Hello,

We sell toys to families, and our shops keep asking for a small folding quadcopter with a camera. A child of eight or more should be able to carry it in a coat pocket, fly it indoors or in a calm garden, and watch the live picture on a phone. We plan to sell 200,000 a year.

Ready to fly, it should measure no more than 150 × 120 mm over the turning propellers and weigh under 55 g. Folded, it must go into a case that is 135 × 60 × 45 mm inside. The arms open and fold by hand and must not drift shut in flight. It will hit walls, so the end of an open arm has to take a sideways push of 4 N, either way, without breaking.

A flight lasts 0.08 hours, just under five minutes. On a half-charged battery the craft must still lift 1.3 times its own weight. It should hold its height when the child lets go of the sticks. The 640 × 480 picture and the controls should work out to 25 m.

The rating label will read 3.7 V, 17.7 W. The battery is charged outside the craft with the USB lead that we already pack with other toys. That lead ends in a keyed two-pole BT2.0 socket. A child must be able to change the battery without tools, must not be able to put it in the wrong way round, and must not be able to touch the cell.

We mould plastic toys and assemble them by hand. Our moulds open and close in a straight line, and our toolroom does not build sliding side cores. Please use no more than six screws, as screwdriving is our slowest work.

Kind regards

The designer's answer:

The label fixes the current before anything else. 17.7 W at 3.7 V is 4.78 A. Video takes about 0.27 A and the control electronics 0.06 A, which leaves 4.45 A, or 1.1 A for each rotor. The lift has to come out of that.

I aim for 42 g, but I calculate with 48 g. The bought parts alone come to 23 g, 12 g of it motors, and I estimate 25 g for mouldings, board, screws and leads. Each rotor then carries 12 g in hover. On a disc of 48.4 mm that takes at least 0.6 W: 0.118 N × √(0.118 / (2 × 1.2 × 0.00184)). A smaller disc needs more power in inverse proportion to its diameter, so I want the largest one that the layout allows.

For motors I compare brushless with brushed coreless. Brushless motors last longer, but each needs a three-phase bridge. A brushed one needs a single transistor and a diode. I take a 7 × 16 mm coreless motor of 0.9 Ω and 0.77 mN m/A. With 0.12 Ω in the supply and 0.09 Ω in its own switch and leads, its back-EMF on a half-charged cell is 3.7 − 4.8 × 0.12 − 1.1 × 0.99 = 2.0 V, which is about 25,000 rpm at 0.8 mN m. I estimate 18 g of lift there, to be weighed on a sample. The propeller is pressed straight on the 0.8 mm shaft, with no gears. Two rotors turn each way, diagonal ones alike, so that their torques cancel. Bare blades at this speed can cut a child's fingers or hurt an eye. Each arm needs a guard round its propeller that comes off for the case; all four together may weigh 4 g, and lift and flight time must be tested with them.

**Two storeys on one post**

A pivot at each corner, with the arms folding toward each other, is the obvious layout. But an arm reaches 41.9 mm from its pivot, and two of them need 84 mm along a body of 56 mm. They would have to pass at different heights anyway, on four posts with four screws. So I put both arms of a side on one post at the middle of the flank, 20.5 mm from the centre line. The front arm folds forward and the rear arm backward, 9.3 mm higher. That costs two screws in all.

The rotor stands 35.7 mm from the post, and the open arm makes 37.5° with the flank. This puts the rotors 84.5 mm apart across and 56.6 mm along, with 8.2 mm between the circles of a side. A fold of 43° brings the front beams to within 0.3 mm of the body and the rear ones to within 0.1 mm. The two front axes are then 34 mm apart, less than a propeller's diameter, and so are the rear ones. The child must therefore turn the blades roughly along the arms before folding. I accept that.

Each storey needs a floor and a ceiling, and this decides the body: belly, deck, frame and top cover, one on the other. The front arms turn between belly and deck, the rear ones between deck and frame. Each arm's barrel sits on a moulded tube of 5.7 mm, as high as its storey, so that the arm stands by itself during assembly. The frame's post runs down through both tubes, and a screw from below pulls the stack together. Axial play of 0.1 mm lets an arm tilt by about 0.6°: 0.1 / (6.0 + 3.9).

Thrust is parallel to the hinge and cannot fold the arm. In a steady climb only the motor's reaction can, 0.8 mN m, or 1.4 at its peak. A latch would hold harder, but a crash would then load it until something broke. I use a sprung tongue whose bump rides on a lobe of the barrel. I estimate 22 mN m to leave the open stop, or 0.6 N at the motor, to be tested. At either stop the bump rests on a slope, so it presses the arm against that stop.

In the opening direction 4 N × 41.9 mm puts about 33 N on the window's jamb, at a lever of some 5.1 mm. A buttress thickens that wall to about 1.7 mm at its root.

**Undercuts without side cores**

At this volume every plastic piece is injection moulded: ABS for body, arms and battery pack, PA6 for the propellers because it fills a thin blade. Walls are mostly 0.9 to 1.2 mm. With no side cores, every sideways hole in the body has to lie on a seam or open toward one. The lowest seam runs through the middle of the lens bezel, the middle one through the two tail lamps, and the air slots are notches in the deck's rim. The snap hooks are undercut, so steel reaches their barbs through square holes under the belly and through vents in the roof. A thin blade pushed in by the same way frees the hook for repair.

Each arm is an open channel with a cup for the motor. A cover closes the channel and carries a cage over the can, with four windows for cooling. The arm has a lobe for each hand, so one arm and one cover serve all four corners.

**Battery, boards and leads**

The cell is a 260 mAh pouch rated 25 C, good for 6.5 A. It lies in a tray under a welded lid, with 0.6 mm to swell. The pack slides in from the tail and plugs itself in through a keyed BT2.0 connector. A catch in the tray's floor drops into a window of the belly, and a loop at the tail pulls the pack out. The slits round the catch are up to 1.65 mm wide, enough for a pin to reach the cell, so a glass-epoxy sheet of 0.2 mm on the cell's underside covers them. It lies in the 0.4 mm that the foam tape keeps free there, and the cell keeps its 0.6 mm to swell. The catch's top slopes down from its root, so that it stays under the sheet when it is pressed in. A web of the lid closes the way round the cell's end.

The flight board carries gyro, pressure sensor, radio and four motor transistors. The controller limits each motor to 2 A and stops all four if one is blocked. The camera plugs into a bought Wi-Fi board, which stands 1.5 mm above the deck in the air path. That board's aerial leaves by a slot in the left flank, clear of both boards.

The post fills the pivot, so the motor leads go round the outside of the barrel. They rise from under the motor through a small box into the beam, where waves hold the 3 mm or so that folding takes up.

Assembly goes upward from the belly: front arms, deck, battery socket, camera and Wi-Fi board, rear arms, flight board and plugs, frame. Then come the two hinge screws from below, the switch slider, the top cover, the pack and the propellers.

**Against the customer's list**

- Size open: met, 133 × 105 mm.
- Case: met for the craft without its guards, about 119 × 54 × 39.5 mm with the blades turned along the arms. Whether the four guards fit in with it must still be checked.
- Mass: to be weighed. I estimate 48 g, or 52 g with the guards. My own aim of 42 g is missed so far.
- Arms stay open: to be tested. I estimate that the detent holds 22 mN m against the motor's 1.4.
- 4 N at the arm's end: to be tested. I estimate that the open stop bears 5 N at the motor's axis, which is 4.3 N at the arm's end, and tears at about 7.7 N there. At the rim of a guard, some 60 mm from the post, it would bear only 3 N. The jamb must therefore be thickened before release. Pushed the other way the arm folds, and the body backs it up. A front arm's guard touches the body first, so the guards must be on for this test too.
- Lift: 4 × 18 / 52 = 1.4 by estimate, with the guards; to be tested.
- Flight time: to be tested. With the guards, hover at about 2.8 A plus video uses 0.25 of 0.26 Ah in 0.08 h. Like the lift, that leaves less than a tenth in hand on estimates. If the samples fall short, the craft must get lighter, or propeller and cell must be chosen anew.
- Height hold, picture and 25 m range: to be tested.
- Label: met, with 4.73 A and 17.5 W at 3.7 V. A freshly charged cell could give up to 5.5 A, above the label's figure. The controller therefore reads the cell's voltage as well as the current and holds the craft to 17.7 W at any charge, so a full battery will climb no harder than a half-charged one.
- Battery: met. It is keyed, changed without tools and fits the USB lead. Sheet and web leave gaps of no more than 0.3 mm on the way to the cell, too narrow for a finger or a pin.
- Side cores and screws: met, none and four.

The weakest detail is the stirrup that snaps each arm cover down. Its legs are 4.5 mm long and spring by 0.35 mm, which is 3 % strain if their root is rigid. The root gives, and I expect about half of that, but the first mouldings must show it. If the legs whiten or crack, they must be made longer or thinner. Motor brushes wear, and their life needs a test too. The Wi-Fi board runs warm without the propellers' draught, so it goes on standby after a minute on the ground.

One need is missed: the blades are still bare. The model that follows doesn't yet have the propeller guards, and they hold up its release for moulding. Their grip on the arm has to be worked out, as the propeller bars the way from above, and beam, duct and stirrup stand round the pod. So does their place in the case, where the folded craft leaves 5.5 mm above the hubs of its rear propellers.

design.py (build123d, millimetres) builds the pieces and their assembly, and ends with product, the parts list, where each made piece names the folder of its shop programs. Its other words: bodies: what moves as one, the first standing still; joins: how the copies of a body hold; joints: a tree, each at 0 in the pose drawn; after: joints that move first; holds_by: the pair that keeps a setting, or hand, or load; flexible: thin and springy; stops: copies that meet at the end of a range; followers: pushed along until they touch; cables: drawn only; order: each copy with the way it comes from, and how far; show: about six seconds of the product at work; comes_out: pulls right out; limbs: a latch, tab or flap that bends as part of its piece; yearly: how many are made in a year; spec: the ratings, loads, sizes and flows of such a product; drives: what moves each axis; balances: it walks, flies, swims or balances; tolerances: datums, sizes and fits that matter, by piece. Part 1 of 2:

FILE: design.py
"""Mini foldable FPV quadcopter. The nose points to -y, the craft's left side to +x, the feet stand on z = 0."""

import math
from functools import cache

from build123d import *


# Moulding
WALL, RIB = 1.0, 1.3
FLANK, DECK_WALL, COVER_WALL = 1.1, 1.2, 0.9  # side walls of belly, frame and tray; the deck's, of which the draft takes 0.1; the top cover's
DRAFT = 1.0
FINE_DRAFT = 0.6  # bores, ribs and hooks
SHUT_DRAFT = 3.0  # where steel shuts on steel
PLAY = 0.2  # on the diameter of a moulded journal
LEAD_IN, INSIDE_ROUND = 0.3, 0.4
LATCH_PLAY = 0.15  # behind a barb
GAP = 0.1  # between mouldings that only lie against each other
SLIT = 0.8  # round a tongue

# Fuselage: belly, deck, frame and top cover, one on the other
BELLY_Z = 4.5
SEAM_LOW, SEAM_MID, SEAM_TOP = 14.7, 21.0, 27.7
LOWER_HALF, UPPER_HALF = 14.5, 13.8  # half widths
NOSE_Y, TAIL_Y = -28.1, 27.8
CORNER_X, CORNER_Y, CORNER_ANGLE = 10.9, -26.1, 36  # the facet between nose and flank
TAIL_CORNER_X, TAIL_CORNER_ANGLE = 12.3, 45
BEVEL_ANGLE, NOSE_ROUND = 27, 2.0  # round the belly
ROOF_Z, ROOF_RADIUS, ROOF_SLOPE, ROOF_ROUND = 34.8, 270, 8.5, 0.6
BEZEL_D, BEZEL_Y, LENS_HOLE = 12.0, -30.0, 7.6
FOOT_X, FOOT_W = 7.4, 2.9
FOOT_Y, FOOT_TIP, FOOT_ROOT = 15.0, 3.3, 7.0  # upright face, length at the floor, length at the belly
HOLE_YS, HOLE_W, HOLE_X, HOLE_TOP = (-18.5, 20.3), 5.0, 11.5, 8.4  # square holes under the belly's hooks
HOOK_W, BARB = 3.4, 0.45
HOOK_CATCH = SEAM_LOW + WALL + LATCH_PLAY
SLOT_Y, SLOT_Z = (-21.3, -16.2), 18.3  # slot for the aerial in the left flank; its twin on the right lets air in
TAIL_VENTS, TAIL_VENT_W, TAIL_VENT_Z = (-1.4, 1.4), 1.6, 17.0
DIMPLE_YS, DIMPLE_D, DIMPLE_DEPTH = (-22.5, 13.0), 2.8, 0.15  # round marks in the belly
CATCH_W, CATCH_Y = 8.0, (16.3, 23.6)  # window of the battery catch
RIB_YS = (-14.0, 14.0)  # locating ribs

# Folding hinges: both arms of a side turn on one post, the rear one a storey higher
PIVOT_X = 20.5
ARM_L, OPEN, FOLD = 35.7, 37.5, 43  # pivot to rotor; angle from the flank when open; travel
LEDGE_UNDER, LEDGE_Z, STOREY = 5.6, 6.7, 9.3
HOUSING_R, HOUSING_Y, HOUSING_TOP = 6.3, 8.7, 25.2
RIM_INSET, RIM_W, RIM_H = 0.5, 1.1, 0.5
WELL_D, WELL_SEAT, COLLAR_D, COLLAR_H = 4.1, 7.0, 6.0, 0.9
JOURNAL_D, JOURNAL_H, END_PLAY = 5.7, SEAM_LOW - LEDGE_Z, 0.1  # a tube as high as its storey
POST_D, POST_FOOT = 3.7, WELL_SEAT + 1
HINGE_SCREW, HINGE_SCREW_L = 1.7, 8
PILOT_END = WELL_SEAT + HINGE_SCREW_L + 0.6
BARREL_R = 3.9
BUTTRESS_R, BUTTRESS_X, BUTTRESS_H, BUTTRESS_LEAN = 4.5, 3.0, 5.0, 9  # behind the open stop: from the pivot to its foot and to its end; height; slope

# Detent of each arm
LOBE_R, LOBE_PEAK, LOBE_RAMPS = 4.25, 8, (36, 7)  # the peak's radius, and the fold at which the bump passes it; slopes at the open and the folded stop
BUMP_R, BUMP_H, BUMP_SEAT = 0.6, 1.2, 4.55  # seat: from the pivot to the bump's middle at either stop
PRELOAD = 0.3  # the tongue is drawn as moulded: at both stops the ramp bends it by this much, and so presses the beam on its jamb
TONGUE_X, TONGUE_T, TONGUE_L, TONGUE_ROOT = 14.5, 1.2, 7.8, 18.2  # root: where its two straps leave the ceiling
TONGUE_W, TONGUE_TIP, TONGUE_ROUND = 8.4, 3.0, 0.6  # it narrows, so that it bends evenly; the round where it meets the straps

# Arms and pods; heights from the arm's seam
ARM_Z = 10.6
BARREL_DOWN, BARREL_UP = ARM_Z - LEDGE_Z - END_PLAY / 2, SEAM_LOW - ARM_Z - END_PLAY / 2
BEAM_W, BEAM_DOWN, BEAM_UP, BEAM_CHAMFER = 7.0, BARREL_DOWN, 3.5, 0.6
POD_R, POD_DOWN, POD_FOOT_R, POD_CHAMFER = 4.8, 9.3, 3.05, 1.8
CAGE_R, CAGE_TOP, CAGE_WINDOW, FINGER_W = 4.75, 12.6, 4.9, 2.6
DUCT_W, DUCT_L, DUCT_DOWN = 4.0, 7.0, 8.5
STIRRUP_X, STIRRUP_W, STIRRUP_TOP = (5.0, 6.2), 5.4, 3.1  # x: the legs' inner and outer face at the seam
STIRRUP_ROOT, STIRRUP_FOOT, CUP_FLAT = -2.7, -4.1, 4.4
LUG_W, LUG_H, LUG_CATCH = 2.7, 1.6, 0.35
TAB_XS = (12, 24)  # tabs that locate the cover on the arm
LEAD_Z, LEAD_WAY = 1.6, 1.2  # the cover's notches, by which the leads leave the beam and go round the barrel: height and width

# Coreless motor 7 x 16
MOTOR_D, MOTOR_L, MOTOR_TOP = 7.0, 16.0, 11.4
SHAFT_D, SHAFT_L, MOTOR_NOSE = 0.8, 5.8, 2.5
CRUSH, CRUSH_D = 0.1, 0.8  # how far the cup's ribs stand into the can, and their size
PRESS = 0.04
SHAFT_PRESS, BORE_BAND = 0.02, 0.06  # the hub's bore is formed by a ground pin: the least that it is under the shaft, and how much smaller it may be

# Propellers
HUB_D, HUB_Z, HUB_TOP = 4.0, 1.3, 8.2
BLADE_Z, BLADE_DROOP = 4.9, 1
PROP_R = 24.2
BLADE = [(1.0, 1.3, 1.3, 31, 1.7), (2.5, 1.8, 2.1, 30, 1.2), (4.5, 2.3, 2.9, 27, 0.85), (8, 3.0, 3.7, 24, 0.75), (13, 3.4, 4.1, 19, 0.7), (17, 3.2, 3.8, 16.5, 0.7), (20, 2.7, 3.0, 15, 0.65),
         (22, 2.1, 2.2, 14, 0.65), (23.3, 1.4, 1.45, 13, 0.55), (23.95, 0.75, 0.75, 13, 0.45), (PROP_R, 0.3, 0.3, 13, 0.35)]  # radius, lead, trail, angle, thickness
BLADE_EDGE, BLADE_CAMBER = 0.25, 0.04  # thickness of both edges; camber as a share of the chord
AEROFOIL = [(0, 0), (0.08, 0.7), (0.3, 1), (0.6, 0.95), (0.85, 0.65), (1, 0)]  # from the leading edge: share of the chord, share of the thickness; full toward the tail, so that it fills

# Battery pack: tray, lid, cell and plug
TRAY_HALF, TRAY_Y, TRAY_CORNER = 10.05, -15.3, 1.0  # at the rim: half width, front, chamfer of the front corners
TRAY_Z, TRAY_PLAY = BELLY_Z + WALL + 0.05, 0.15  # play: beside and above it
TRAY_FLOOR, TRAY_RIM = TRAY_Z + WALL, SEAM_LOW - TRAY_PLAY - WALL
GRIP_W, GRIP_L, GRIP_H, GRIP_EAR = 11.0, 4.5, 5.0, 1.5
RAIL_Y, RAIL_H, SCREEN_Y = 16.5, 3.0, (0.0, 9.5)  # rear end and height of the rails; where they rise to the deck
LATCH_Y, LATCH_W, LATCH_LIFT, LATCH_STOP, CATCH_PLAY = 12.4, 9.2, 6, 1.3, 0.25  # root and width of the catch's tongue; degrees that free it; lift at its stop; play in its window
CELL_W, CELL_L, CELL_T, CELL_Y, CELL_BOARD, CELL_PLAY = 17.0, 34.5, 6.0, -12.3, 4.0, 0.3  # length with the protection board; play at each end
CELL_TAPE, CELL_TAPE_X, CELL_TAPE_Y = (5.0, 18.0, 0.4), 5.5, 2.0
CELL_Z = TRAY_FLOOR + CELL_TAPE[2]  # a tenth of its thickness stays free under the lid, for swelling
CELL_SHEET, CELL_SHEET_Y = (14.0, 11.1, 0.2), 16.75  # on the cell's underside, behind the tapes: it keeps pins that enter by the catch's slits off the cell

# Battery connector BT2.0: two chamfered corners key its nose and both its bodies
PLUG_X, PLUG_W, PLUG_H, PLUG_KEY = 5.8, 5.2, 3.0, 1.0
PLUG_Z = TRAY_FLOOR + PLUG_H / 2
NOSE_W, NOSE_H, NOSE_KEY = 4.0, 2.0, 0.6
PLUG_Y, SOCKET_Y, PIN_L = (-20.4, -16.9, -11.9), (-23.2, -17.0), 1.2  # the plug's tip, shoulder and back; the socket's back and mouth; the solder pins
GROOVE_W, GROOVE_DEPTH, SOCKET_GROOVE = FLANK + GAP, 0.4, -21.5  # the finger grooves in their sides, by which they are held

# Camera and Wi-Fi board
CAMERA_W, CAMERA_Y, CAMERA_SLIDE = 8.0, (-25.6, -21.4), 4.4  # slide: how far it is pushed forward into the bezel
TAPE_W, TAPE_L, TAPE_T, TAPE_Y = 12.0, 3.5, 1.5, 9.5
WIFI_W, WIFI_L, WIFI_T, WIFI_Z = 14.0, 28.0, 0.8, SEAM_LOW + WALL + TAPE_T
WIFI_PEGS, PEG_D = [(5.4, -12.4), (-5.4, 12.4)], 1.2
RIBBON_W, RIBBON_T, RIBBON_Z = 6.0, 0.15, 18.5

# Flight board
BOARD_Z, BOARD_T = 22.2, 0.8
BOARD_HALF, BOARD_Y, BOARD_NECK, BOARD_SHOULDER = 11.7, (-18.0, 25.0), 8.2, 18.0
WAIST_X, WAIST_Y = 9.0, 6.0
BOARD_SCREWS, BOARD_SCREW, BOARD_SCREW_L, BOARD_HOLE = [(-9.4, -9.6), (9.4, 9.6)], 1.7, 6, 1.9
BOARD_RESTS = [(10.2, -9.6), (-10.2, 9.6)]
MOTOR_SOCKET_X, MOTOR_SOCKET_Y = 5.9, 3.4
EZ_PITCH, EZ_W, EZ_Y, EZ_H, EZ_MATED = 1.2, 4.2, (-2.5, 2.0), 1.4, 1.6  # Molex Pico-EZmate 78171-0002
LINK_SOCKET, POWER_SOCKET = (-5.5, -15.4), (6.65, -13.0)
PICO_PITCH, POWER_PITCH = 1.25, 2.0  # Molex PicoBlade, Molex Pico-Lock
POWER_W, POWER_H, POWER_Y, POWER_BACK = 8.0, 2.0, (-4.15, 3.45), -6.2  # the socket's mouth and back; the plug's back
SWITCH_Y, SWITCH_REST_X, SWITCH_REST_L = 19.6, 2.1, 4.5
LAMP_X, LAMP_Y, LAMP_Z, LAMP_D, LAMP_PINS, LAMP_PITCH = 5.6, 23.6, 20.1, 3.0, 21.9, 2.54  # 3 mm LEDs; y of their backs and of their bent legs
BARO_AT, BARO_H, FOAM_W, FOAM_T = (-5.4, 18.0), 1.0, 4.6, 3.0
AERIAL_AT, PICO_H, PICO_MATED = (10.0, 14.0), 4.2, 5.7
BOARD_TOP = BOARD_Z + BOARD_T

# Slide switch
SLIDE_SWITCH_L = 8.5  # body length along the travel
SLIDE_SWITCH_W = 3.7  # body width
SLIDE_SWITCH_H = 3.5  # body height, along the lever
SLIDE_SWITCH_TURN = 0  # 0: lever up from the board, 90: lever level with the board
SLIDE_SWITCH_MID = 1.75  # height of the body's middle above the board
SLIDE_SWITCH_LEVER = 5  # how far the lever stands out
SLIDE_SWITCH_LEVER_X = 2  # lever size along the travel
SLIDE_SWITCH_LEVER_Y = 1.5  # lever size across
SLIDE_SWITCH_TRAVEL = 2  # travel from one position to the next
SLIDE_SWITCH_WAYS = 2  # positions
SLIDE_SWITCH_PINS = [[-2.5, 0], [0, 0], [2.5, 0]]  # pins' places on the board, x and y
SLIDE_SWITCH_PEGS = []  # x of the frame's solder legs, if it has them
SLIDE_SWITCH_PIN = 0.6  # pin width

# Top cover's hooks and power slider
COVER_HOOK_X, COVER_HOOK_Y, COVER_LUG_Z, VENT_W, VENT_L = 10.2, 21.2, 24.0, 2.2, 4.8
SLIDER_W, SLIDER_L, SLIDER_Z, SLIDER_FLANGE, SLOT_PLAY = 3.5, 4.0, 26.7, 31.0, 0.5

SUB, CUT_TO = Mode.SUBTRACT, Mode.INTERSECT
UP = (Align.CENTER, Align.CENTER, Align.MIN)
DOWN = (Align.CENTER, Align.CENTER, Align.MAX)


def tan(degrees):
    return math.tan(math.radians(degrees))


def turned(point, degrees):
    return tuple(Vector(*point).rotate(Axis.Z, degrees))[:2]


def outline(*points):
    with BuildSketch() as sketch:
        Polygon(*points, align=None)
    return sketch.sketch


def drafted(sketch, z0, z1, draft=DRAFT):
    """The sketch, true to size at z0, drawn to z1 and narrowing on the way."""
    with BuildPart() as solid:
        extrude(sketch, abs(z1 - z0), dir=(0, 0, 1), taper=draft)
    return Pos(0, 0, z0) * (solid.part if z1 > z0 else solid.part.mirror(Plane.XY))


def slab(x, y, z, draft=0):
    """A block between pairs of coordinates; with draft it narrows from the first z to the second."""
    (x0, x1), (y0, y1) = sorted(x), sorted(y)
    return drafted(outline((x0, y0), (x1, y0), (x1, y1), (x0, y1)), *z, draft)


def pin(d, z0, z1, at=(0, 0), draft=FINE_DRAFT):
    """A boss or cored hole, d across at z0."""
    tip = d / 2 - abs(z1 - z0) * tan(draft)
    with BuildPart() as solid:
        with BuildSketch(Plane.XZ):
            Polygon((0, z0), (d / 2, z0), (tip, z1), (0, z1), align=None)
        revolve(axis=Axis.Z)
    return Pos(*at) * solid.part


def lead_in(d, z, way, at=(0, 0)):
    """The chamfer at the mouth of a hole that runs up (way 1) or down (way -1) from z."""
    return pin(d + 2 * LEAD_IN, z, z + way * (LEAD_IN + GAP), at, 45)


def across(points, y, width):
    """A profile in x and z, drawn along y."""
    with BuildPart() as solid:
        with BuildSketch(Plane.XZ.offset(-y)):
            Polygon(*points, align=None)
        extrude(amount=width / 2, both=True)
    return solid.part


def along(points, x, width):
    """A profile in y and z, drawn along x."""
    with BuildPart() as solid:
        with BuildSketch(Plane.YZ.offset(x)):
            Polygon(*points, align=None)
        extrude(amount=width / 2, both=True)
    return solid.part


def blade(x, y, z, face):
    """Steel that reaches through a window to an undercut. Its side at x = face forms plastic; the other three shut on steel."""
    other = x[x[0] == face]
    way = math.copysign(1, other - face)
    with BuildPart() as steel:
        add(slab((other, face - 5 * way), y, z, SHUT_DRAFT))
        add(slab((face, other + 5 * way), (min(y) - 1, max(y) + 1), z, FINE_DRAFT), mode=CUT_TO)
    return steel.part


def hollow(solid):
    """A pocket whose floor meets its walls in a round."""
    return solid.fillet(INSIDE_ROUND, solid.edges().group_by(Axis.Z)[0])


def about(middle, width):
    return middle - width / 2, middle + width / 2


def both(solid):
    """A feature of the left side, and its mirror image on the right."""
    return [solid, solid.mirror(Plane.YZ)]


# ---------------------------------------------------------------- the skin


def plan(half, inset=0.0):
    """The fuselage from above, at the lowest seam."""
    side = [(CORNER_X, CORNER_Y), (half, CORNER_Y + (half - CORNER_X) * tan(CORNER_ANGLE)), (half, TAIL_Y - (half - TAIL_CORNER_X) * tan(TAIL_CORNER_ANGLE)), (TAIL_CORNER_X, TAIL_Y)]
    with BuildSketch() as sketch:
        Polygon((0, NOSE_Y), *side, *[(-x, y) for x, y in reversed(side)], align=None)
        if inset:
            offset(amount=-inset, kind=Kind.INTERSECTION)
    return sketch.sketch


def rounding(solid, edge, width):
    """A cutter that rounds a straight edge and runs out past its ends, so that neighbours meet in a mitre."""
    at, along = edge.center(), edge % 0.5
    faces = [face for face in solid.faces() if edge in face.edges()]
    ways = [face.normal_at().cross(along) for face in faces]
    a, b = [way * math.copysign(width, way.dot(face.center() - at)) for way, face in zip(ways, faces)]
    start, out = at - along * 20, faces[0].normal_at() + faces[1].normal_at()
    section = Wire([Edge.make_three_point_arc(start + a, start + (a + b) / 3, start + b), *Wire.make_polygon([start + b, start + b + out, start + a + out, start + a], close=False).edges()])
    return Solid.extrude(Face(section), along * 40)


@cache
def belly_form(wall=0.0):
    """The belly as one solid; with a wall, the room inside it."""
    floor = BELLY_Z + wall
    with BuildPart() as form:
        add(drafted(plan(LOWER_HALF, wall * FLANK / WALL), SEAM_LOW, floor))
        foot = max(v.X for v in form.vertices() if v.Z < floor + GAP and v.Y < CORNER_Y + 2)  # the bevel starts at the nose's corner
        rise = floor + 10 * tan(BEVEL_ANGLE)
        add(across([(-foot, floor), (foot, floor), (foot + 10, rise), (foot + 10, SEAM_MID), (-foot - 10, SEAM_MID), (-foot - 10, rise)], 0, 80), mode=CUT_TO)
        chin = [e for e in form.edges() if e.center().Y < CORNER_Y + 4 and e.center().Z < floor + 2 and e.center().X > 0]
        add([cutter for edge in chin for cutter in both(rounding(form.part, edge, NOSE_ROUND - 1.4 * wall))], mode=SUB)
    return form.part


@cache
def upper_form(wall=0.0):
    """Frame and top cover as one solid, under a roof that arches along and falls to both sides."""
    with BuildPart() as half_roof:
        with BuildSketch(Plane.YZ):
            with Locations(Location((0, ROOF_Z - ROOF_RADIUS), -90)):
                Circle(ROOF_RADIUS - wall)
        extrude(amount=2 * LOWER_HALF, dir=(1, 0, -tan(ROOF_SLOPE)))
    with BuildPart() as form:
        add(drafted(plan(UPPER_HALF, wall), SEAM_LOW, ROOF_Z + 1))
        add(half_roof.part, mode=CUT_TO)
        mirror(about=Plane.YZ)
        fillet([e for e in form.edges() if e.center().Z > SEAM_TOP + 2 and abs(e.center().X) > 1], INSIDE_ROUND if wall else ROOF_ROUND)
    return form.part


def bezel():
    """The ring round the lens; the lowest seam splits it."""
    with BuildPart() as ring:
        with BuildSketch(Plane.XZ.offset(-BEZEL_Y)):
            with Locations((0, SEAM_LOW)):
                Circle(BEZEL_D / 2)
        extrude(amount=BEZEL_Y - NOSE_Y - 1.6)
        face = outline((-BEZEL_D, BEZEL_Y), (BEZEL_D, BEZEL_Y), (BEZEL_D, 0), (-BEZEL_D, 0))
        add(drafted(face, SEAM_LOW, SEAM_TOP) + drafted(face, SEAM_LOW, 0), mode=CUT_TO)
    return ring.part


def lens_bore():
    with BuildPart() as bore:
        with Locations((0, NOSE_Y, SEAM_LOW)):
            Cylinder(LENS_HOLE / 2, 6, rotation=(90, 0, 0))
    return bore.part


def housing_plan(inset=0.0, inner=LOWER_HALF - WALL / 2):
    """The left hinge housing from above: a round end and two tangents, which run in to x = inner."""
    reach = Vector(LOWER_HALF - PIVOT_X, HOUSING_Y)
    angle = math.degrees(math.atan2(reach.Y, reach.X) - math.acos(HOUSING_R / reach.length))
    x, y = turned((HOUSING_R - inset, 0), angle)
    root = y + (PIVOT_X + x - inner) / tan(angle)
    with BuildSketch() as sketch:
        with BuildLine():
            Polyline((PIVOT_X + x, y), (inner, root), (inner, -root), (PIVOT_X + x, -y))
            ThreePointArc((PIVOT_X + x, -y), (PIVOT_X + HOUSING_R - inset, 0), (PIVOT_X + x, y))
        make_face()
    return sketch.sketch


def arm_window(end, floor):
    """What the beam of the left front (end -1) or rear (end 1) arm sweeps; its jambs are the arm's stops."""
    half, reach = BEAM_W / 2 + 0.05, HOUSING_R + 6
    opened, folded = 90 - OPEN, 90 - OPEN + FOLD
    corners = [turned((0, -half), opened), turned((reach, -half), opened), turned((reach, half), folded), turned((0, half), folded)]
    return drafted(outline(*[(PIVOT_X + x, end * y) for x, y in corners[::end]]), floor + SEAM_LOW - LEDGE_Z, floor, FINE_DRAFT)


def buttress(end, floor):
    """It thickens the left housing's wall behind the jamb of the open stop: most at the root, and not where the leads pass."""
    top = floor + BUTTRESS_H
    with BuildPart() as pad:
        add(slab((PIVOT_X + BUTTRESS_X, PIVOT_X + HOUSING_R), (end * BUTTRESS_X, -end * HOUSING_R), (floor, top), FINE_DRAFT))
        add(pin(2 * HOUSING_R - WALL, floor, top, (PIVOT_X, 0), 0), mode=CUT_TO)
        add(pin(2 * BUTTRESS_R, floor, top, (PIVOT_X, 0), -BUTTRESS_LEAN), mode=SUB)
    return pad.part


def tongue(ceiling):
    """The left detent spring: a leaf that hangs from two straps of a housing's ceiling, with a bump at its tip."""
    tip, face = ceiling - TONGUE_L, TONGUE_X + TONGUE_T
    middle = PIVOT_X - BUMP_SEAT + PRELOAD
    with BuildPart() as bump:
        with BuildSketch(Plane.XY.offset(tip)):
            with Locations((middle - BUMP_R, 0)):
                SlotOverall(4 * BUMP_R, 2 * BUMP_R)
        extrude(amount=BUMP_H)
        add(across([(middle, tip), (middle + 2 * BUMP_R, tip), (middle + 2 * BUMP_R, tip + 2 * BUMP_R)], 0, TONGUE_W), mode=SUB)  # it rides down onto the barrel
    with BuildPart() as leaf:
        add(slab((TONGUE_X, face), about(0, TONGUE_W), (ceiling, tip), 0.5))
        add(slab((TONGUE_X, TONGUE_ROOT), about(0, TONGUE_W + 1), (ceiling, ceiling + TONGUE_T)))  # the straps, under which the round lies
        fillet(leaf.edges().filter_by(Axis.Y).sort_by_distance((face, 0, ceiling))[0], TONGUE_ROUND)
        add(along([(-TONGUE_W / 2, ceiling), (TONGUE_W / 2, ceiling), (TONGUE_TIP / 2, tip), (-TONGUE_TIP / 2, tip)], TONGUE_X, 4 * TONGUE_T), mode=CUT_TO)
        add(slab((TONGUE_X + GAP, face + 0.16), about(0, 2 * BUMP_R + 1.2), (ceiling, tip), FINE_DRAFT))
        add(bump.part)
    return leaf.part


def tongue_window(ceiling):
    """The steel that reaches down between the straps to the top of the bump."""
    face = TONGUE_X + TONGUE_T
    return blade((face, face + 2), about(0, 2 * BUMP_R + 1), (ceiling + 1.4, ceiling - TONGUE_L + BUMP_H), face)


def tongue_slits(ceiling):
    """They free the straps from the ceiling, and thin them to the tongue's thickness."""
    with BuildPart() as slits:
        add(slab((TONGUE_X - SLIT, TONGUE_ROOT), about(0, TONGUE_W + 2 * SLIT), (ceiling, ceiling + 1.4)))
        add(slab((TONGUE_X, TONGUE_ROOT), about(0, TONGUE_W), (ceiling, ceiling + TONGUE_T)), mode=SUB)
        add(pin(JOURNAL_D + GAP, ceiling, ceiling + 1.4, (PIVOT_X, 0), 0), mode=SUB)
    return slits.part


def hook_pocket(y):
    """The square hole in the bevel, and the steel that rises through it to the underside of a hook's barb."""
    flank = LOWER_HALF - FLANK - 0.2
    with BuildPart() as steel:
        add(slab((HOLE_X, LOWER_HALF + 2), about(y, HOLE_W), (BELLY_Z, HOLE_TOP), SHUT_DRAFT))
        add(blade((HOLE_X, flank), about(y, HOLE_W), (BELLY_Z, HOOK_CATCH), flank))
    return steel.part


def hook_face(z):
    return HOLE_X + (z - BELLY_Z) * tan(SHUT_DRAFT)


def belly_hook(y):
    foot, catch = BELLY_Z + WALL / 2, HOOK_CATCH
    x0, x1 = hook_face(foot), hook_face(catch)
    tip = x1 + GAP + BARB
    with BuildPart() as hook:
        add(across([(x0 - WALL, foot), (x0, foot), (x1, catch), (tip, catch), (tip, catch + 0.4), (x1 - 0.2, catch + 1.7), (x1 - WALL, catch + 1.7), (x1 - WALL, catch)], y, HOOK_W))
        add(slab((0, PIVOT_X), about(y, HOOK_W), (foot, SEAM_MID), FINE_DRAFT), mode=CUT_TO)
    return hook.part


def foot(end):
    """A wedge whose upright face looks toward the middle of the craft."""
    lean = BELLY_Z * tan(2)
    with BuildPart() as wedge:
        for z, near, far, w in ((0, FOOT_Y + lean, FOOT_Y + FOOT_TIP, FOOT_W - 2 * lean), (BELLY_Z, FOOT_Y, FOOT_Y + FOOT_ROOT, FOOT_W)):
            with BuildSketch(Plane.XY.offset(z)):
                with Locations((FOOT_X, end * (near + far) / 2)):
                    RectangleRounded(w, far - near, 0.4)
        loft(ruled=True)
    return wedge.part


def foot_core(end):
    return slab(about(FOOT_X, 1.05), (end * (FOOT_Y + WALL), end * (FOOT_Y + FOOT_TIP - 0.3)), (BELLY_Z + WALL, WALL + 0.4), FINE_DRAFT)


def tail_opening():
    return slab(about(0, 2 * (TRAY_HALF + TRAY_PLAY)), (TAIL_Y - 3, TAIL_Y + 3), (SEAM_LOW, BELLY_Z + WALL), FINE_DRAFT)


def catch_window():
    return slab(about(0, CATCH_W), CATCH_Y, (BELLY_Z, BELLY_Z + WALL))


def screw_well():
    """Counterbore and clearance hole of the left hinge screw."""
    return pin(WELL_D, LEDGE_UNDER - COLLAR_H, WELL_SEAT, (PIVOT_X, 0)) + pin(HINGE_SCREW + 0.2, WELL_SEAT, POST_FOOT, (PIVOT_X, 0), 0)


def journal(floor):
    """The tube that a left arm turns on. It holds the arm upright before the hinge is closed, and the post runs inside it, away from the leads."""
    with BuildPart() as tube:
        add(pin(JOURNAL_D, floor, floor + JOURNAL_H, (PIVOT_X, 0), 0.5))
        chamfer(tube.edges().group_by(Axis.Z)[-1], LEAD_IN)
    return tube.part


def post(play=0.0):
    """The frame's left post; with play, its bore through both journals."""
    return pin(POST_D + play, SEAM_LOW + STOREY, POST_FOOT, (PIVOT_X, 0), 0.5)


def post_mouth(z):
    return lead_in(POST_D + GAP - 2 * (SEAM_LOW + STOREY - z) * tan(0.5), z, -1, (PIVOT_X, 0))


def rail():
    """The left guide of the battery pack. Beside the hinge it rises to the deck, and screens the front motor's leads from the pack."""
    floor = BELLY_Z + WALL / 2
    x = TRAY_HALF + TRAY_PLAY - (TRAY_RIM - floor) * tan(FINE_DRAFT)
    with BuildPart() as guide:
        add(drafted(outline((x, TRAY_Y + 1), (x + RIB, TRAY_Y + 1), (x + RIB, RAIL_Y), (x + 0.5, RAIL_Y), (x, RAIL_Y - 1.5)), floor, TRAY_Z + RAIL_H, FINE_DRAFT))
        add(slab((x, x + RIB), SCREEN_Y, (floor, SEAM_LOW - GAP), FINE_DRAFT))
        add(belly_form(WALL / 3), mode=CUT_TO)
    return guide.part


def keyed(w, h, key, y):
    """A length of the battery connector's section, whose lower corners are cut off."""
    (x0, x1), (z0, z1) = about(PLUG_X, w), about(PLUG_Z, h)
    return across([(x0 + key, z0), (x1 - key, z0), (x1, z0 + key), (x1, z1), (x0, z1), (x0, z0 + key)], sum(y) / 2, abs(y[1] - y[0]))


def connector_slot(y):
    """A slot whose edges lie in the finger grooves of plug or socket; its keyed floor takes them one way up only."""
    w, key = PLUG_W - 2 * GROOVE_DEPTH + GAP, PLUG_KEY - GROOVE_DEPTH
    (x0, x1), lean = about(PLUG_X, w), (SEAM_LOW - TRAY_FLOOR) * tan(FINE_DRAFT)
    return across([(x0 + key, TRAY_FLOOR), (x1 - key, TRAY_FLOOR), (x1, TRAY_FLOOR + key), (x1 + lean, SEAM_LOW), (x0 - lean, SEAM_LOW), (x0, TRAY_FLOOR + key)], y, 2 * GROOVE_W)


def lamp_hole():
    """The left lamp's hole in the tail; the middle seam splits it."""
    with BuildPart() as hole:
        with Locations((LAMP_X, TAIL_Y, LAMP_Z)):
            Cylinder(LAMP_D / 2 + GAP, 4, rotation=(90, 0, 0))
    return hole.part


# ---------------------------------------------------------------- fuselage


def make_belly():
    floor, under = BELLY_Z + WALL, LEDGE_UNDER
    with BuildPart() as rim:
        add(drafted(housing_plan(RIM_INSET, HOLE_X), under, under - RIM_H, 0))
        add(drafted(housing_plan(RIM_INSET + RIM_W, HOLE_X - 1), under, under - RIM_H, 0), mode=SUB)
        add(pin(COLLAR_D, under, under - COLLAR_H, (PIVOT_X, 0)))
    with BuildPart() as belly:
        add(belly_form())
        add(bezel() & slab((-20, 20), (-40, 0), (0, SEAM_LOW)))
        add(both(drafted(housing_plan(0, HOLE_X), SEAM_LOW, under)) + both(rim.part))
        add([solid for end in (-1, 1) for solid in both(foot(end))])
        add(belly_form(WALL), mode=SUB)
        add(both(drafted(housing_plan(WALL, HOLE_X), SEAM_LOW, LEDGE_Z)), mode=SUB)
        add(both(buttress(-1, LEDGE_Z)))
        add(both(arm_window(-1, LEDGE_Z)), mode=SUB)
        add([lens_bore(), tail_opening(), *both(foot_core(-1)), *both(foot_core(1))], mode=SUB)
        add([catch_window(), *[pin(DIMPLE_D, BELLY_Z, BELLY_Z + DIMPLE_DEPTH, (0, y), 45) for y in DIMPLE_YS]], mode=SUB)
        # Journals of the front arms, with the wells of the hinge screws
        add(both(journal(LEDGE_Z)))
        add(both(screw_well()) + both(post(GAP)) + both(post_mouth(SEAM_LOW)), mode=SUB)
        # Four hooks that hold the deck; with the battery out, a blade frees each through its square hole
        for y in HOLE_YS:
            add(both(slab((LOWER_HALF - FLANK - 0.5, LOWER_HALF - FLANK / 2), about(y, HOLE_W + 0.6), (floor, SEAM_LOW), FINE_DRAFT) & belly_form(WALL / 2)))
            add(both(hook_pocket(y)), mode=SUB)
            add(both(belly_hook(y)))
        add(both(rail()))
        # Two ribs that the camera slides on, and a third: their ends stop the pack
        end, (inner, outer) = TRAY_Y + (TRAY_RIM - floor) * tan(FINE_DRAFT), about(PLUG_X, PLUG_W + 0.6)
        add(both(slab((inner - RIB, inner), (NOSE_Y, end), (floor - 0.3, SEAM_LOW - CAMERA_W / 2), FINE_DRAFT) & belly_form(WALL / 2)))
        add(slab((outer, outer + RIB), (SOCKET_Y[0], end), (floor, PLUG_Z + PLUG_H / 2), FINE_DRAFT))
        # Between them, a web that takes the battery socket's push and pull, and a sill under its mouth
        span = (inner - RIB / 2, outer + RIB / 2)
        add(slab(span, about(SOCKET_GROOVE, GROOVE_W - GAP), (floor, PLUG_Z + PLUG_H / 2), FINE_DRAFT) - connector_slot(SOCKET_GROOVE))
        add(slab(span, (-FOOT_Y - FOOT_TIP - RIB, -FOOT_Y - FOOT_TIP), (floor, TRAY_FLOOR)))
    return belly.part


def deck_openings():
    """Through the deck's floor"""
    floor = (SEAM_LOW, SEAM_LOW + WALL + INSIDE_ROUND)
    back, catch = SOCKET_Y[1] + 0.5, hook_face(HOOK_CATCH) + GAP
    # A hatch through which the battery socket with its leads, and then the camera, go in once the deck is on
    ways = [slab(about(0, CAMERA_W + 0.2), (CAMERA_Y[0], back), floor), slab((0, PLUG_X + PLUG_W / 2 + 0.5), (SOCKET_Y[0] - PIN_L - 0.4, back), floor)]
    # Windows outside the rails: each front motor's plug waits below its window, and is drawn up through it once the deck is on
    ways += both(slab((TRAY_HALF + RIB, TONGUE_X - GAP), (1.0, 7.5), floor))
    ways += both(slab((SWITCH_REST_X + RIB, BOARD_NECK + 1), (WIFI_L / 2 + 0.5, TAIL_Y - 2.5), floor))  # save weight
    return ways + [way for y in HOLE_YS for way in both(slab((catch - WALL - 0.8, catch), about(y, HOOK_W + 0.2), floor))]


def deck_notches():
    """Air comes in by the flanks' slots and leaves by the tail's vents and the roof; two more notches take the lamps."""
    tail = about(TAIL_Y, 4)
    notches = both(slab((UPPER_HALF - 2, LOWER_HALF + 1), SLOT_Y, (SEAM_MID, SLOT_Z), FINE_DRAFT))
    notches += [slab(about(x, TAIL_VENT_W), tail, (SEAM_MID, TAIL_VENT_Z), FINE_DRAFT) for x in TAIL_VENTS]
    return notches + both(lamp_hole() + slab(about(LAMP_X, LAMP_D + 3 * GAP), tail, (SEAM_MID + 1, LAMP_Z), FINE_DRAFT))


def make_deck():
    floor, plate, top = SEAM_LOW + WALL, LEDGE_Z + STOREY, SEAM_LOW + STOREY
    with BuildPart() as deck:
        add(drafted(plan(LOWER_HALF), SEAM_LOW, SEAM_MID))
        add(bezel() & slab((-20, 20), (-40, 0), (SEAM_LOW, SEAM_TOP)))
        add(both(drafted(housing_plan(0, LOWER_HALF - DECK_WALL - GAP / 2), SEAM_LOW, top, FINE_DRAFT)))
        add(hollow(drafted(plan(LOWER_HALF, DECK_WALL), SEAM_MID, floor, FINE_DRAFT)), mode=SUB)
        add(both(drafted(housing_plan(DECK_WALL, HOLE_X), top, plate, FINE_DRAFT)), mode=SUB)
        add(both(buttress(1, plate)))
        add(both(arm_window(1, plate)), mode=SUB)
        add([lens_bore(), *deck_notches(), *deck_openings()], mode=SUB)
        # Journals of the rear arms and detent springs of the front ones
        add(both(tongue_slits(SEAM_LOW)), mode=SUB)
        add(both(journal(plate)) + both(tongue(SEAM_LOW)))
        add(both(tongue_window(SEAM_LOW)) + both(post(GAP)) + both(post_mouth(top)), mode=SUB)
        # Bosses and rests of the flight board; two rests take the thumb's push on the switch
        for at in BOARD_SCREWS:
            add(pin(2.2 * BOARD_SCREW, floor, BOARD_Z, at))
            add(pin(0.8 * BOARD_SCREW, BOARD_Z, BOARD_TOP - BOARD_SCREW_L - 0.6, at) + lead_in(0.8 * BOARD_SCREW, BOARD_Z, -1, at), mode=SUB)
        add([slab(about(x, 2.4), about(y, RIB), (floor, BOARD_Z), FINE_DRAFT) for x, y in BOARD_RESTS])
        add(both(slab(about(SWITCH_REST_X, RIB), about(SWITCH_Y, SWITCH_REST_L), (floor, BOARD_Z), FINE_DRAFT)))
        # Pegs of the Wi-Fi board
        add([pin(PEG_D, floor, WIFI_Z + 1.4, at, 0) for at in WIFI_PEGS])
        # Lips that find the belly
        for y in (-12.0, 13.5):
            add(both(slab((LOWER_HALF - FLANK - RIB - GAP, LOWER_HALF - FLANK - GAP), about(y, 4), (SEAM_LOW, SEAM_LOW - 1.2), 5)))
    return deck.part


def housing_notch():
    """The room in the frame's wall for the deck's left housing."""
    return drafted(housing_plan(0.02, HOLE_X - 1), SEAM_MID, SEAM_LOW + STOREY, 0)


def post_core():
    return pin(POST_D - 2 * WALL, HOUSING_TOP, PILOT_END + WALL, (PIVOT_X, 0), 0.5)


def lug_steel(end):
    """The steel that comes down from above to the top of a lug."""
    pad = UPPER_HALF - FLANK - 0.35
    return blade((COVER_HOOK_X - 0.3, pad), about(end * COVER_HOOK_Y, HOOK_W + 0.6), (SEAM_TOP + 1, COVER_LUG_Z + RIB), pad)


def make_frame():
    under, foot_z = SEAM_LOW + STOREY, POST_FOOT
    with BuildPart() as frame:
        add(upper_form() & slab((-40, 40), (-40, 40), (SEAM_MID, SEAM_TOP)))
        # Roofs of the hinge housings
        with BuildPart() as roof:
            add(drafted(housing_plan(0.1, UPPER_HALF - FLANK), under, HOUSING_TOP))
            chamfer([e for e in roof.edges().group_by(Axis.Z)[-1] if e.center().X > LOWER_HALF], 0.6)
        add(both(roof.part))
        add([upper_form(FLANK), *both(housing_notch()), *both(lamp_hole())], mode=SUB)
        # Posts of the folding hinges, cored from below for the hinge screws and from above to keep the wall even
        with BuildPart() as pivot:
            add(post())
            chamfer(pivot.edges().group_by(Axis.Z)[0], LEAD_IN)
        add(both(pivot.part))
        add(both(pin(0.8 * HINGE_SCREW, foot_z, PILOT_END, (PIVOT_X, 0)) + lead_in(0.8 * HINGE_SCREW, foot_z, 1, (PIVOT_X, 0))) + both(post_core()), mode=SUB)
        # Detent springs of the rear arms
        add(both(tongue_slits(under)), mode=SUB)
        add(both(tongue(under)))
        add(both(tongue_window(under)), mode=SUB)
        # Lugs that the cover's hooks catch under
        root = UPPER_HALF - 0.6
        for end in (-1, 1):
            add(both(slab((COVER_HOOK_X + GAP, root), about(end * COVER_HOOK_Y, HOOK_W), (COVER_LUG_Z, COVER_LUG_Z + RIB))))
            add(both(slab((root - FLANK, root), about(end * COVER_HOOK_Y, HOOK_W + 1), (SEAM_TOP, COVER_LUG_Z), FINE_DRAFT)))
            add(both(lug_steel(end)), mode=SUB)
        # Ribs that find the deck
        seat = LOWER_HALF - DECK_WALL - GAP
        for y in RIB_YS:
            add(both(slab((seat - RIB, seat), about(y, RIB), (SEAM_TOP, SEAM_MID - 1.2), FINE_DRAFT)))
    return frame.part


def cover_vent(end):
    """A slot in the roof: it lets warm air out and a blade in, to free the hook. Its steel forms the top of the barb."""
    catch = COVER_LUG_Z - LATCH_PLAY
    inner = COVER_HOOK_X - (ROOF_Z - catch) * tan(SHUT_DRAFT)
    return slab((inner, inner + VENT_W), about(end * COVER_HOOK_Y, VENT_L), (ROOF_Z, catch), SHUT_DRAFT)


def slider_slot():
    return slab(about(0, SLIDER_W + 2 * SLOT_PLAY), about(SWITCH_Y, SLIDER_L + SLIDE_SWITCH_TRAVEL + 2 * SLOT_PLAY), (ROOF_Z, SLIDER_FLANGE))


def make_top_cover():
    catch = COVER_LUG_Z - LATCH_PLAY
    x0, x1 = COVER_HOOK_X - (ROOF_Z - catch) * tan(SHUT_DRAFT), COVER_HOOK_X
    tip = COVER_HOOK_X + GAP + BARB
    with BuildPart() as cover:
        add(upper_form() & slab((-40, 40), (-40, 40), (SEAM_TOP, ROOF_Z + 1)))
        add(upper_form(COVER_WALL), mode=SUB)
        for end in (-1, 1):
            add(both(cover_vent(end)), mode=SUB)
            with BuildPart() as hook:
                add(across([(x0 - WALL, ROOF_Z), (x1 - WALL, catch), (x1 - WALL, catch - 1.7), (x1 - 0.2, catch - 1.7), (tip, catch - 0.4), (tip, catch), (x1, catch), (x0, ROOF_Z)], end * COVER_HOOK_Y, HOOK_W))
                add(slab((0, PIVOT_X), about(end * COVER_HOOK_Y, HOOK_W), (ROOF_Z, SEAM_MID), FINE_DRAFT), mode=CUT_TO)
                add(upper_form(WALL / 2), mode=CUT_TO)
            add(both(hook.part))
        add(slider_slot(), mode=SUB)
        # Ribs that find the frame
        ribs = [slab((UPPER_HALF - 2.5, UPPER_HALF), about(y * 0.75, RIB), (ROOF_Z, SEAM_TOP - 1.2), FINE_DRAFT) for y in RIB_YS]
        ribs += [slab(about(x, RIB), y, (ROOF_Z, SEAM_TOP - 1.2), FINE_DRAFT) for x, y in ((2, (NOSE_Y, NOSE_Y + 2.9)), (6, (TAIL_Y - 2.5, TAIL_Y)))]
        room = (upper_form(WALL / 2) & slab((-40, 40), (-40, 40), (SEAM_TOP, ROOF_Z))) + drafted(plan(UPPER_HALF, FLANK + 0.3), SEAM_TOP, SEAM_TOP - 1.2, 12)
        add([solid for rib in ribs for solid in both(rib & room)])
    return cover.part


def make_power_slider():
    """Origin under its middle. It slips over the switch's lever, and its flange keeps it under the roof."""
    flange, top = SLIDER_FLANGE - SLIDER_Z, ROOF_Z + 0.2 - SLIDER_Z
    seat = BOARD_TOP + SLIDE_SWITCH_H + SLIDE_SWITCH_LEVER - SLIDER_Z
    with BuildPart() as slider:
        add(slab(about(0, SLIDER_W), about(0, SLIDER_L), (flange, 0), FINE_DRAFT))
        add(slab(about(0, SLIDER_W + 2.4), about(0, SLIDER_L + 2 * SLIDE_SWITCH_TRAVEL + 3 * SLOT_PLAY), (flange, flange + WALL)))
        add(slab(about(0, SLIDER_W), about(0, SLIDER_L), (flange + WALL, top), DRAFT))
        fillet(slider.edges().group_by(Axis.Z)[-1], 0.5)
        add(slab(about(0, SLIDE_SWITCH_LEVER_Y + PLAY), about(0, SLIDE_SWITCH_LEVER_X + PLAY), (0, seat), FINE_DRAFT), mode=SUB)
        add(slab(about(0, 1.1), about(0, 1.6), (seat, top - WALL), FINE_DRAFT), mode=SUB)
    return slider.part


def latch_slits():
    """The slit that frees the catch's tongue from the tray's floor."""
    floor, tip = (TRAY_Z, TRAY_FLOOR), CATCH_Y[1] - CATCH_PLAY
    with BuildPart() as slit:
        add(slab(about(0, LATCH_W + 2 * SLIT), (LATCH_Y, tip + SLIT), floor))
        add(slab(about(0, LATCH_W), (LATCH_Y, CATCH_Y[0] + CATCH_PLAY), floor), mode=SUB)
        add(slab(about(0, CATCH_W - 2 * CATCH_PLAY), (LATCH_Y, tip), floor), mode=SUB)
    return slit.part


def tray_plan(inset=0.0):
    """The pack from above, at the tray's rim; the chamfered front corners find the bay."""
    side = [(TRAY_HALF - TRAY_CORNER, TRAY_Y), (TRAY_HALF, TRAY_Y + TRAY_CORNER), (TRAY_HALF, TAIL_Y)]
    with BuildSketch() as sketch:
        Polygon(*side, *[(-x, y) for x, y in reversed(side)], align=None)
        if inset:
            offset(amount=-inset, kind=Kind.INTERSECTION)
    return sketch.sketch


def make_battery_tray():
    floor, rim, end = TRAY_FLOOR, TRAY_RIM, TAIL_Y + GRIP_L
    shoulder, rear, inner = CELL_Y + CELL_BOARD - CELL_PLAY, CELL_Y + CELL_L + CELL_PLAY, TRAY_HALF - WALL / 2
    with BuildPart() as tray:
        add(drafted(tray_plan(), rim, TRAY_Z, FINE_DRAFT))
        chamfer(tray.edges().group_by(Axis.Z)[0].sort_by(Axis.Y)[0], LEAD_IN)
        # A loop with two ears, by which the pack is pulled out
        add(slab(about(0, GRIP_W + 2 * GRIP_EAR), (end - RIB, end), (rim, rim - GRIP_H), FINE_DRAFT))
        add(both(slab((GRIP_W / 2 - RIB, GRIP_W / 2), (TAIL_Y - WALL / 2, end - RIB / 2), (rim, rim - GRIP_H), FINE_DRAFT)))
        add(hollow(drafted(tray_plan(FLANK), rim, floor, FINE_DRAFT)), mode=SUB)
        add([connector_slot(TRAY_Y + FLANK / 2), latch_slits()], mode=SUB)
        # Walls that stop the cell in a crash: the front one meets its shoulder, under the protection board
        add(slab((-inner, inner), (shoulder - RIB, shoulder), (floor, CELL_Z + CELL_T / 2 - CELL_PLAY), FINE_DRAFT))
        add(both(slab((LATCH_W / 2 + SLIT, inner), (rear, rear + RIB), (floor, CELL_Z + CELL_T - 1), FINE_DRAFT)))
        # The catch dips into the belly's window. Pressed in by a fingertip it lies level with the floor; its top slopes from the root, to stay clear of the cell's sheet
        ramp, barb, flush = CATCH_Y[0] + CATCH_PLAY, CATCH_Y[1] - CATCH_PLAY, TRAY_Z - WALL
        add(along([(ramp, TRAY_Z), (barb - 1, flush), (barb - 0.25, flush), (barb, flush + 0.25), (barb, TRAY_Z)], 0, CATCH_W - 2 * CATCH_PLAY))
        add(along([(LATCH_Y + 1, floor), (barb - 1, TRAY_Z + GAP), (barb, TRAY_Z + GAP), (barb, floor)], 0, LATCH_W + SLIT), mode=SUB)
    return tray.part


def make_battery_lid():
    """It is welded on the tray's rim; the ridge that melts is left off"""
    rim, rear, edge = TRAY_RIM, CELL_Y + CELL_L + CELL_PLAY, TRAY_HALF - FLANK - GAP / 2
    with BuildPart() as lid:
        add(drafted(tray_plan(), rim, rim + WALL))
        chamfer(lid.edges().group_by(Axis.Z)[-1].sort_by(Axis.Y)[0], LEAD_IN)
        # A finger that shuts the plug's slot, and a web behind the cell that stops the catch and fills the gap between the tray's rear walls
        add(slab(about(PLUG_X, PLUG_W - 2 * GROOVE_DEPTH), (TRAY_Y + GAP / 2, TRAY_Y + RIB), (rim, PLUG_Z + PLUG_H / 2), FINE_DRAFT))
        add(slab(about(0, LATCH_W + 2 * SLIT - 2 * GAP), (rear, rear + RIB), (rim, TRAY_Z + LATCH_STOP), FINE_DRAFT))
        # Lips that find the tray
        add([lip for y in (TRAY_Y + 3, TAIL_Y - FLANK - 1.1) for lip in both(slab((edge - RIB, edge), about(y, 2 - GAP), (rim, rim - 0.7), 10))])
    return lid.part


# ---------------------------------------------------------------- arms: origin on the pivot at the seam, the pod toward +x


def beam(depth, wall=0.0):
    """Half of the beam, up or down from the seam; with a wall, the channel in it."""
    way, half = math.copysign(1, depth), BEAM_W / 2 - wall
    deep, corner = abs(depth) - wall, BEAM_CHAMFER - 0.35 * wall
    side = half - (deep - corner) * tan(DRAFT)
    points = [(half, 0), (side, way * (deep - corner)), (side - corner, way * deep)]
    with BuildPart() as solid:
        with BuildSketch(Plane.YZ):
            Polygon(*points, *[(-y, z) for y, z in reversed(points)], align=None)
        extrude(amount=ARM_L)
    return solid.part


def cup_form(wall=0.0):
    """The lower half of the pod; with a wall, its bore, whose taper grips the motor."""
    bottom, knee = wall - POD_DOWN, POD_CHAMFER - POD_DOWN + 0.45 * wall
    r, draft = (MOTOR_D / 2, FINE_DRAFT) if wall else (POD_R, DRAFT)
    with BuildPart() as cup:
        with BuildSketch(Plane.XZ):
            Polygon((0, 0), (0, bottom), (POD_FOOT_R - 0.7 * wall, bottom), (r + knee * tan(draft), knee), (r, 0), align=None)
        revolve(axis=Axis.Z)
    return Pos(ARM_L, 0, 0) * cup.part


def duct(wall=0.0):
    """The box under the beam through which the leads rise."""
    return slab((ARM_L - DUCT_L + wall, ARM_L - 2), about(0, DUCT_W - 2 * wall), (-BEAM_DOWN + 2 * wall + 0.3, wall - DUCT_DOWN), DRAFT)


def barrel_bore():
    """Through arm and cover, with the journal's taper. The barrel is shut all round, so that no lead can get into it."""
    d = JOURNAL_D + PLAY
    return pin(d, -BARREL_DOWN, BARREL_UP, draft=0.5) + lead_in(d, -BARREL_DOWN, 1)


def lead_notches():
    """Through both walls of the cover's beam, close to the barrel: the leads take the outer one."""
    with BuildPart() as notches:
        add(pin(2 * (BARREL_R + LEAD_WAY), 0, LEAD_Z))
        add(pin(2 * BARREL_R, 0, LEAD_Z), mode=SUB)
    return notches.part


def detent_lobe():
    """A peak with a steep ramp toward the open stop and a long one toward the folded stop; the bump always lies on a slope."""
    opened, folded = (turned(Vector(BUMP_SEAT, 0) - Vector(*turned((BUMP_R, 0), way * ramp)), -fold) for way, ramp, fold in zip((1, -1), LOBE_RAMPS, (0, FOLD)))
    peak, slope = turned((LOBE_R, 0), -LOBE_PEAK), turned(((LOBE_R + math.hypot(*folded)) / 2, 0), 1 - (LOBE_PEAK + FOLD) / 2)
    with BuildPart() as lobe:
        for z, size in ((0, 1), (-BARREL_DOWN, 1 - BARREL_DOWN * tan(FINE_DRAFT) / BARREL_R)):
            with BuildSketch(Plane.XY.offset(z)):
                with BuildLine():
                    Polyline(folded, (0, 0), opened, peak)
                    ThreePointArc(peak, slope, folded)
                make_face()
                scale(by=size, about=(0, 0, 0))
        loft(ruled=True)
    return Rot(0, 0, 90 + OPEN) * lobe.part

def crush_rib():
    """Shaved by the can as it goes in, so that the grip outlasts the bore's tolerance."""
    with BuildPart() as rib:
        with BuildSketch(Plane.XZ):
            Polygon((0, -1), (CRUSH_D / 2, -2), (CRUSH_D / 2, POD_CHAMFER - POD_DOWN), (0, POD_CHAMFER - POD_DOWN), align=None)
        revolve(axis=Axis.Z)
    return Pos(MOTOR_D / 2 - CRUSH + CRUSH_D / 2, 0, 0) * rib.part


def stirrup_face(z):
    """The inner face of the stirrup leans out: the mould's halves shut on each other there."""
    return ARM_L + STIRRUP_X[0] + z * tan(SHUT_DRAFT)


def stirrup_gap():
    """The steel behind both legs. It leaves a flat on the cup and a round at their root."""
    top = STIRRUP_TOP + 1
    with BuildPart() as steel:
        add(blade((ARM_L + CUP_FLAT, stirrup_face(top)), about(0, STIRRUP_W + 1), (top, STIRRUP_ROOT), ARM_L + CUP_FLAT))
        fillet(steel.edges().group_by(Axis.Z)[0].sort_by(Axis.X)[-1], INSIDE_ROUND)
    return steel.part


def stirrup_opening():
    return slab((ARM_L, ARM_L + STIRRUP_X[1] + 1), about(0, LUG_W + 0.5), (STIRRUP_FOOT - 0.5, LUG_H + LATCH_PLAY), DRAFT)


def make_arm():
    x0, x1, root, knee = ARM_L + STIRRUP_X[0], ARM_L + STIRRUP_X[1], ARM_L + CUP_FLAT - 0.5, STIRRUP_ROOT - 0.5
    with BuildPart() as stirrup:
        add(across([(root, STIRRUP_FOOT), (x0, STIRRUP_FOOT + 0.3), (x1 - 0.25, knee), (x1, 0), (x1, STIRRUP_TOP), (x0 + 0.55, STIRRUP_TOP), (x0, STIRRUP_TOP - 0.8), (x0, 0), (root, 0)], 0, STIRRUP_W))
        add(slab((ARM_L, x1), about(0, STIRRUP_W), (0, STIRRUP_TOP), FINE_DRAFT) + slab((ARM_L, x1), about(0, STIRRUP_W), (0, STIRRUP_FOOT), FINE_DRAFT), mode=CUT_TO)
        add(stirrup_opening(), mode=SUB)
    with BuildPart() as arm:
        add([beam(-BEAM_DOWN), cup_form(), duct(), stirrup.part, pin(2 * BARREL_R, 0, -BARREL_DOWN)])
        add(stirrup_gap(), mode=SUB)
        add([detent_lobe(), detent_lobe().mirror(Plane.XZ)])  # one for each hand of the arm
        add(beam(-BEAM_DOWN, WALL) - pin(2 * BARREL_R, 0, -BEAM_DOWN, draft=-FINE_DRAFT) - pin(2 * POD_R - 0.2, 0, -BEAM_DOWN, (ARM_L, 0), 0), mode=SUB)
        add([cup_form(WALL), lead_in(MOTOR_D, 0, -1, (ARM_L, 0)), duct(WALL), barrel_bore()], mode=SUB)
        add(slab((ARM_L - DUCT_L + WALL, ARM_L), about(0, DUCT_W - 2 * WALL), (0, -BEAM_DOWN + WALL)), mode=SUB)
        # Ribs that the cover's tapered outer tabs bear on, so that its lug stays in the stirrup
        stop = TAB_XS[-1] - WALL / 2
        for side in (-1, 1):
            add(slab((stop - WALL, stop), (side * (BEAM_W / 2 - 2 * WALL), side * (BEAM_W / 2 - WALL / 2)), (WALL / 2 - BEAM_DOWN, 0), FINE_DRAFT))
        # Three ribs that the motor is pressed down on
        rib = slab((MOTOR_D / 2 - 0.9, MOTOR_D / 2 + 0.2), about(0, WALL), (WALL + GAP - POD_DOWN, MOTOR_TOP - MOTOR_L), FINE_DRAFT)
        with Locations((ARM_L, 0)):
            with PolarLocations(0, 3, start_angle=-90, angular_range=270):
                add(rib)
            with PolarLocations(0, 4, start_angle=45):
                add(crush_rib())
    return arm.part


def cage_bore():
    return pin(MOTOR_D + 0.32, 0, MOTOR_TOP + LATCH_PLAY, (ARM_L, 0), 0.55)


def cage_windows():
    """Four windows between the fingers, open toward the top."""
    with BuildPart() as window:
        add(slab((FINGER_W / 2 - GAP, 8), (FINGER_W / 2 - GAP, 8), (CAGE_TOP, CAGE_WINDOW), DRAFT))
        fillet([e for e in window.edges().group_by(Axis.Z)[0] if min(e.center().X, e.center().Y) < FINGER_W], 0.8)
        add(pin(MOTOR_D - 0.1, 0, CAGE_TOP, draft=0), mode=SUB)
    return [Pos(ARM_L, 0, 0) * Rot(0, 0, angle) * window.part for angle in range(0, 360, 90)]


def make_arm_cover():
    with BuildPart() as cage:
        add(pin(2 * CAGE_R, 0, CAGE_TOP, (ARM_L, 0), FINE_DRAFT))
        chamfer(cage.edges().group_by(Axis.Z)[-1], 0.3)
    with BuildPart() as cover:
        add([beam(BEAM_UP), cage.part, pin(2 * BARREL_R, 0, BARREL_UP)])
        add(slab((0, HOUSING_R - 0.3), about(0, BEAM_W / 2), (BEAM_UP, BARREL_UP)))  # a pad under the ceiling, so that the arm can't rock
        add(slab((ARM_L, stirrup_face(LUG_H + LATCH_PLAY) + LUG_CATCH), about(0, LUG_W), (0, LUG_H)))  # the lug that the stirrup snaps over
        add(beam(BEAM_UP, WALL) - pin(2 * BARREL_R, 0, BEAM_UP) - pin(2 * CAGE_R - 0.2, 0, BEAM_UP, (ARM_L, 0), 0), mode=SUB)
        add([cage_bore(), *cage_windows(), barrel_bore(), lead_notches()], mode=SUB)
        add(pin(HUB_D + 0.6, MOTOR_TOP, CAGE_TOP, (ARM_L, 0), 0), mode=SUB)
        # Ribs that find the arm's channel
        edge = BEAM_W / 2 - WALL - GAP
        for x in TAB_XS:
            for side in (-1, 1):
                add(slab(about(x, WALL), (side * (edge - WALL), side * (edge + 0.3)), (0, BEAM_UP - WALL + 0.2)))
                add(slab(about(x, WALL), (side * (edge - WALL), side * edge), (0, -1), 3))
    return cover.part


def blade_line(row, side):
    """A curve across the blade at one row, from the leading edge: its back (side 1), its camber line (0) or its underside (-1)."""
    r, lead, trail, angle, thick = row
    chord, points = lead + trail, []
    for run, share in AEROFOIL:
        y = lead - run * chord
        camber = BLADE_Z - r * tan(BLADE_DROOP) + y * tan(angle) + 4 * BLADE_CAMBER * chord * run * (1 - run)
        points.append((r, y, camber + side * (BLADE_EDGE + share * (thick - BLADE_EDGE)) / 2))
    return Edge.make_spline([Vector(p) for p in points], parameters=[run for run, _ in AEROFOIL])


def blade_section(row):
    back, under = blade_line(row, 1), blade_line(row, -1)
    return Face(Wire([back, Edge.make_line(back @ 1, under @ 1), under, Edge.make_line(under @ 0, back @ 0)]))


@cache
def make_propeller_ccw():
    """Turns anticlockwise, seen from above. Origin on the motor's face."""
    with BuildPart() as wing:
        loft([blade_section(row) for row in BLADE])
    with BuildPart() as propeller:
        add([Rot(0, 0, 90) * pin(HUB_D, BLADE_Z - GAP, z, draft=DRAFT) for z in (HUB_Z, HUB_TOP)])
        fillet(propeller.edges().group_by(Axis.Z)[-1], 1.6)
        add([wing.part, Rot(0, 0, 180) * wing.part])
        add(pin(SHAFT_D - SHAFT_PRESS, HUB_Z, SHAFT_L, draft=0) + lead_in(SHAFT_D, HUB_Z, 1), mode=SUB)
    return propeller.part


def make_propeller_cw():
    with BuildPart() as propeller:
        add(make_propeller_ccw().mirror(Plane.XZ))
    return propeller.part


# ---------------------------------------------------------------- bought parts


def make_motor_can():
    """Origin on the front face, the shaft toward +z."""
    with BuildPart() as can:
        Cylinder(MOTOR_D / 2, MOTOR_L, align=DOWN)
        fillet(can.edges().group_by(Axis.Z)[-1], 0.4)
        Cylinder(MOTOR_NOSE / 2, 0.5, align=UP)
        with Locations((0, 0, -MOTOR_L)):
            Cylinder(MOTOR_D / 2 - 0.5, 0.8, mode=SUB)  # the end cap lies inside the rim
        add(pin(SHAFT_D + 0.06, 0.5, 2 - MOTOR_L, draft=0), mode=SUB)
    return can.part


def make_motor_shaft():
    with BuildPart() as shaft:
        add(pin(SHAFT_D, 2.1 - MOTOR_L, SHAFT_L, draft=0))
        chamfer(shaft.edges().group_by(Axis.Z)[-1], 0.1)
    return shaft.part


def make_tapping_screw(d, length):
    """Pan head with a cross recess; origin under the head."""
    with BuildPart() as screw:
        Cylinder(0.95 * d, 0.83 * d, align=UP)
        fillet(screw.edges().group_by(Axis.Z)[-1], 0.35 * d)
        with Locations((0, 0, 0.83 * d)):
            with PolarLocations(0, 2, angular_range=180):
                Box(d, 0.22 * d, 0.45 * d, align=DOWN, mode=SUB)
        Cylinder(d / 2, length - 0.8 * d, align=DOWN)
        with Locations((0, 0, -length)):
            Cone(0.1 * d, d / 2, 0.8 * d, align=UP)
    return screw.part


def make_camera():
    """Lens barrel, holder and sensor carrier, in the fuselage's coordinates."""
    front, r = BEZEL_Y + GAP, LENS_HOLE / 2 - GAP
    with BuildPart() as camera:
        with BuildSketch(Plane.XY.offset(SEAM_LOW)):
            Polygon((0, front + 1.4), (r - 0.35, front + 1.4), (r - 0.35, front), (r, front), (r, CAMERA_Y[0]), (0, CAMERA_Y[0]), align=None)
        revolve(axis=Axis((0, 0, SEAM_LOW), (0, 1, 0)))
        add(slab(about(0, CAMERA_W), CAMERA_Y, about(SEAM_LOW, CAMERA_W)))
        with Locations(Plane((0, front, SEAM_LOW), z_dir=(0, -1, 0))):  # notches for the focusing key
            with PolarLocations(r, 4, start_angle=45):
                Box(1, 0.9, 0.8, mode=SUB)
    return camera.part
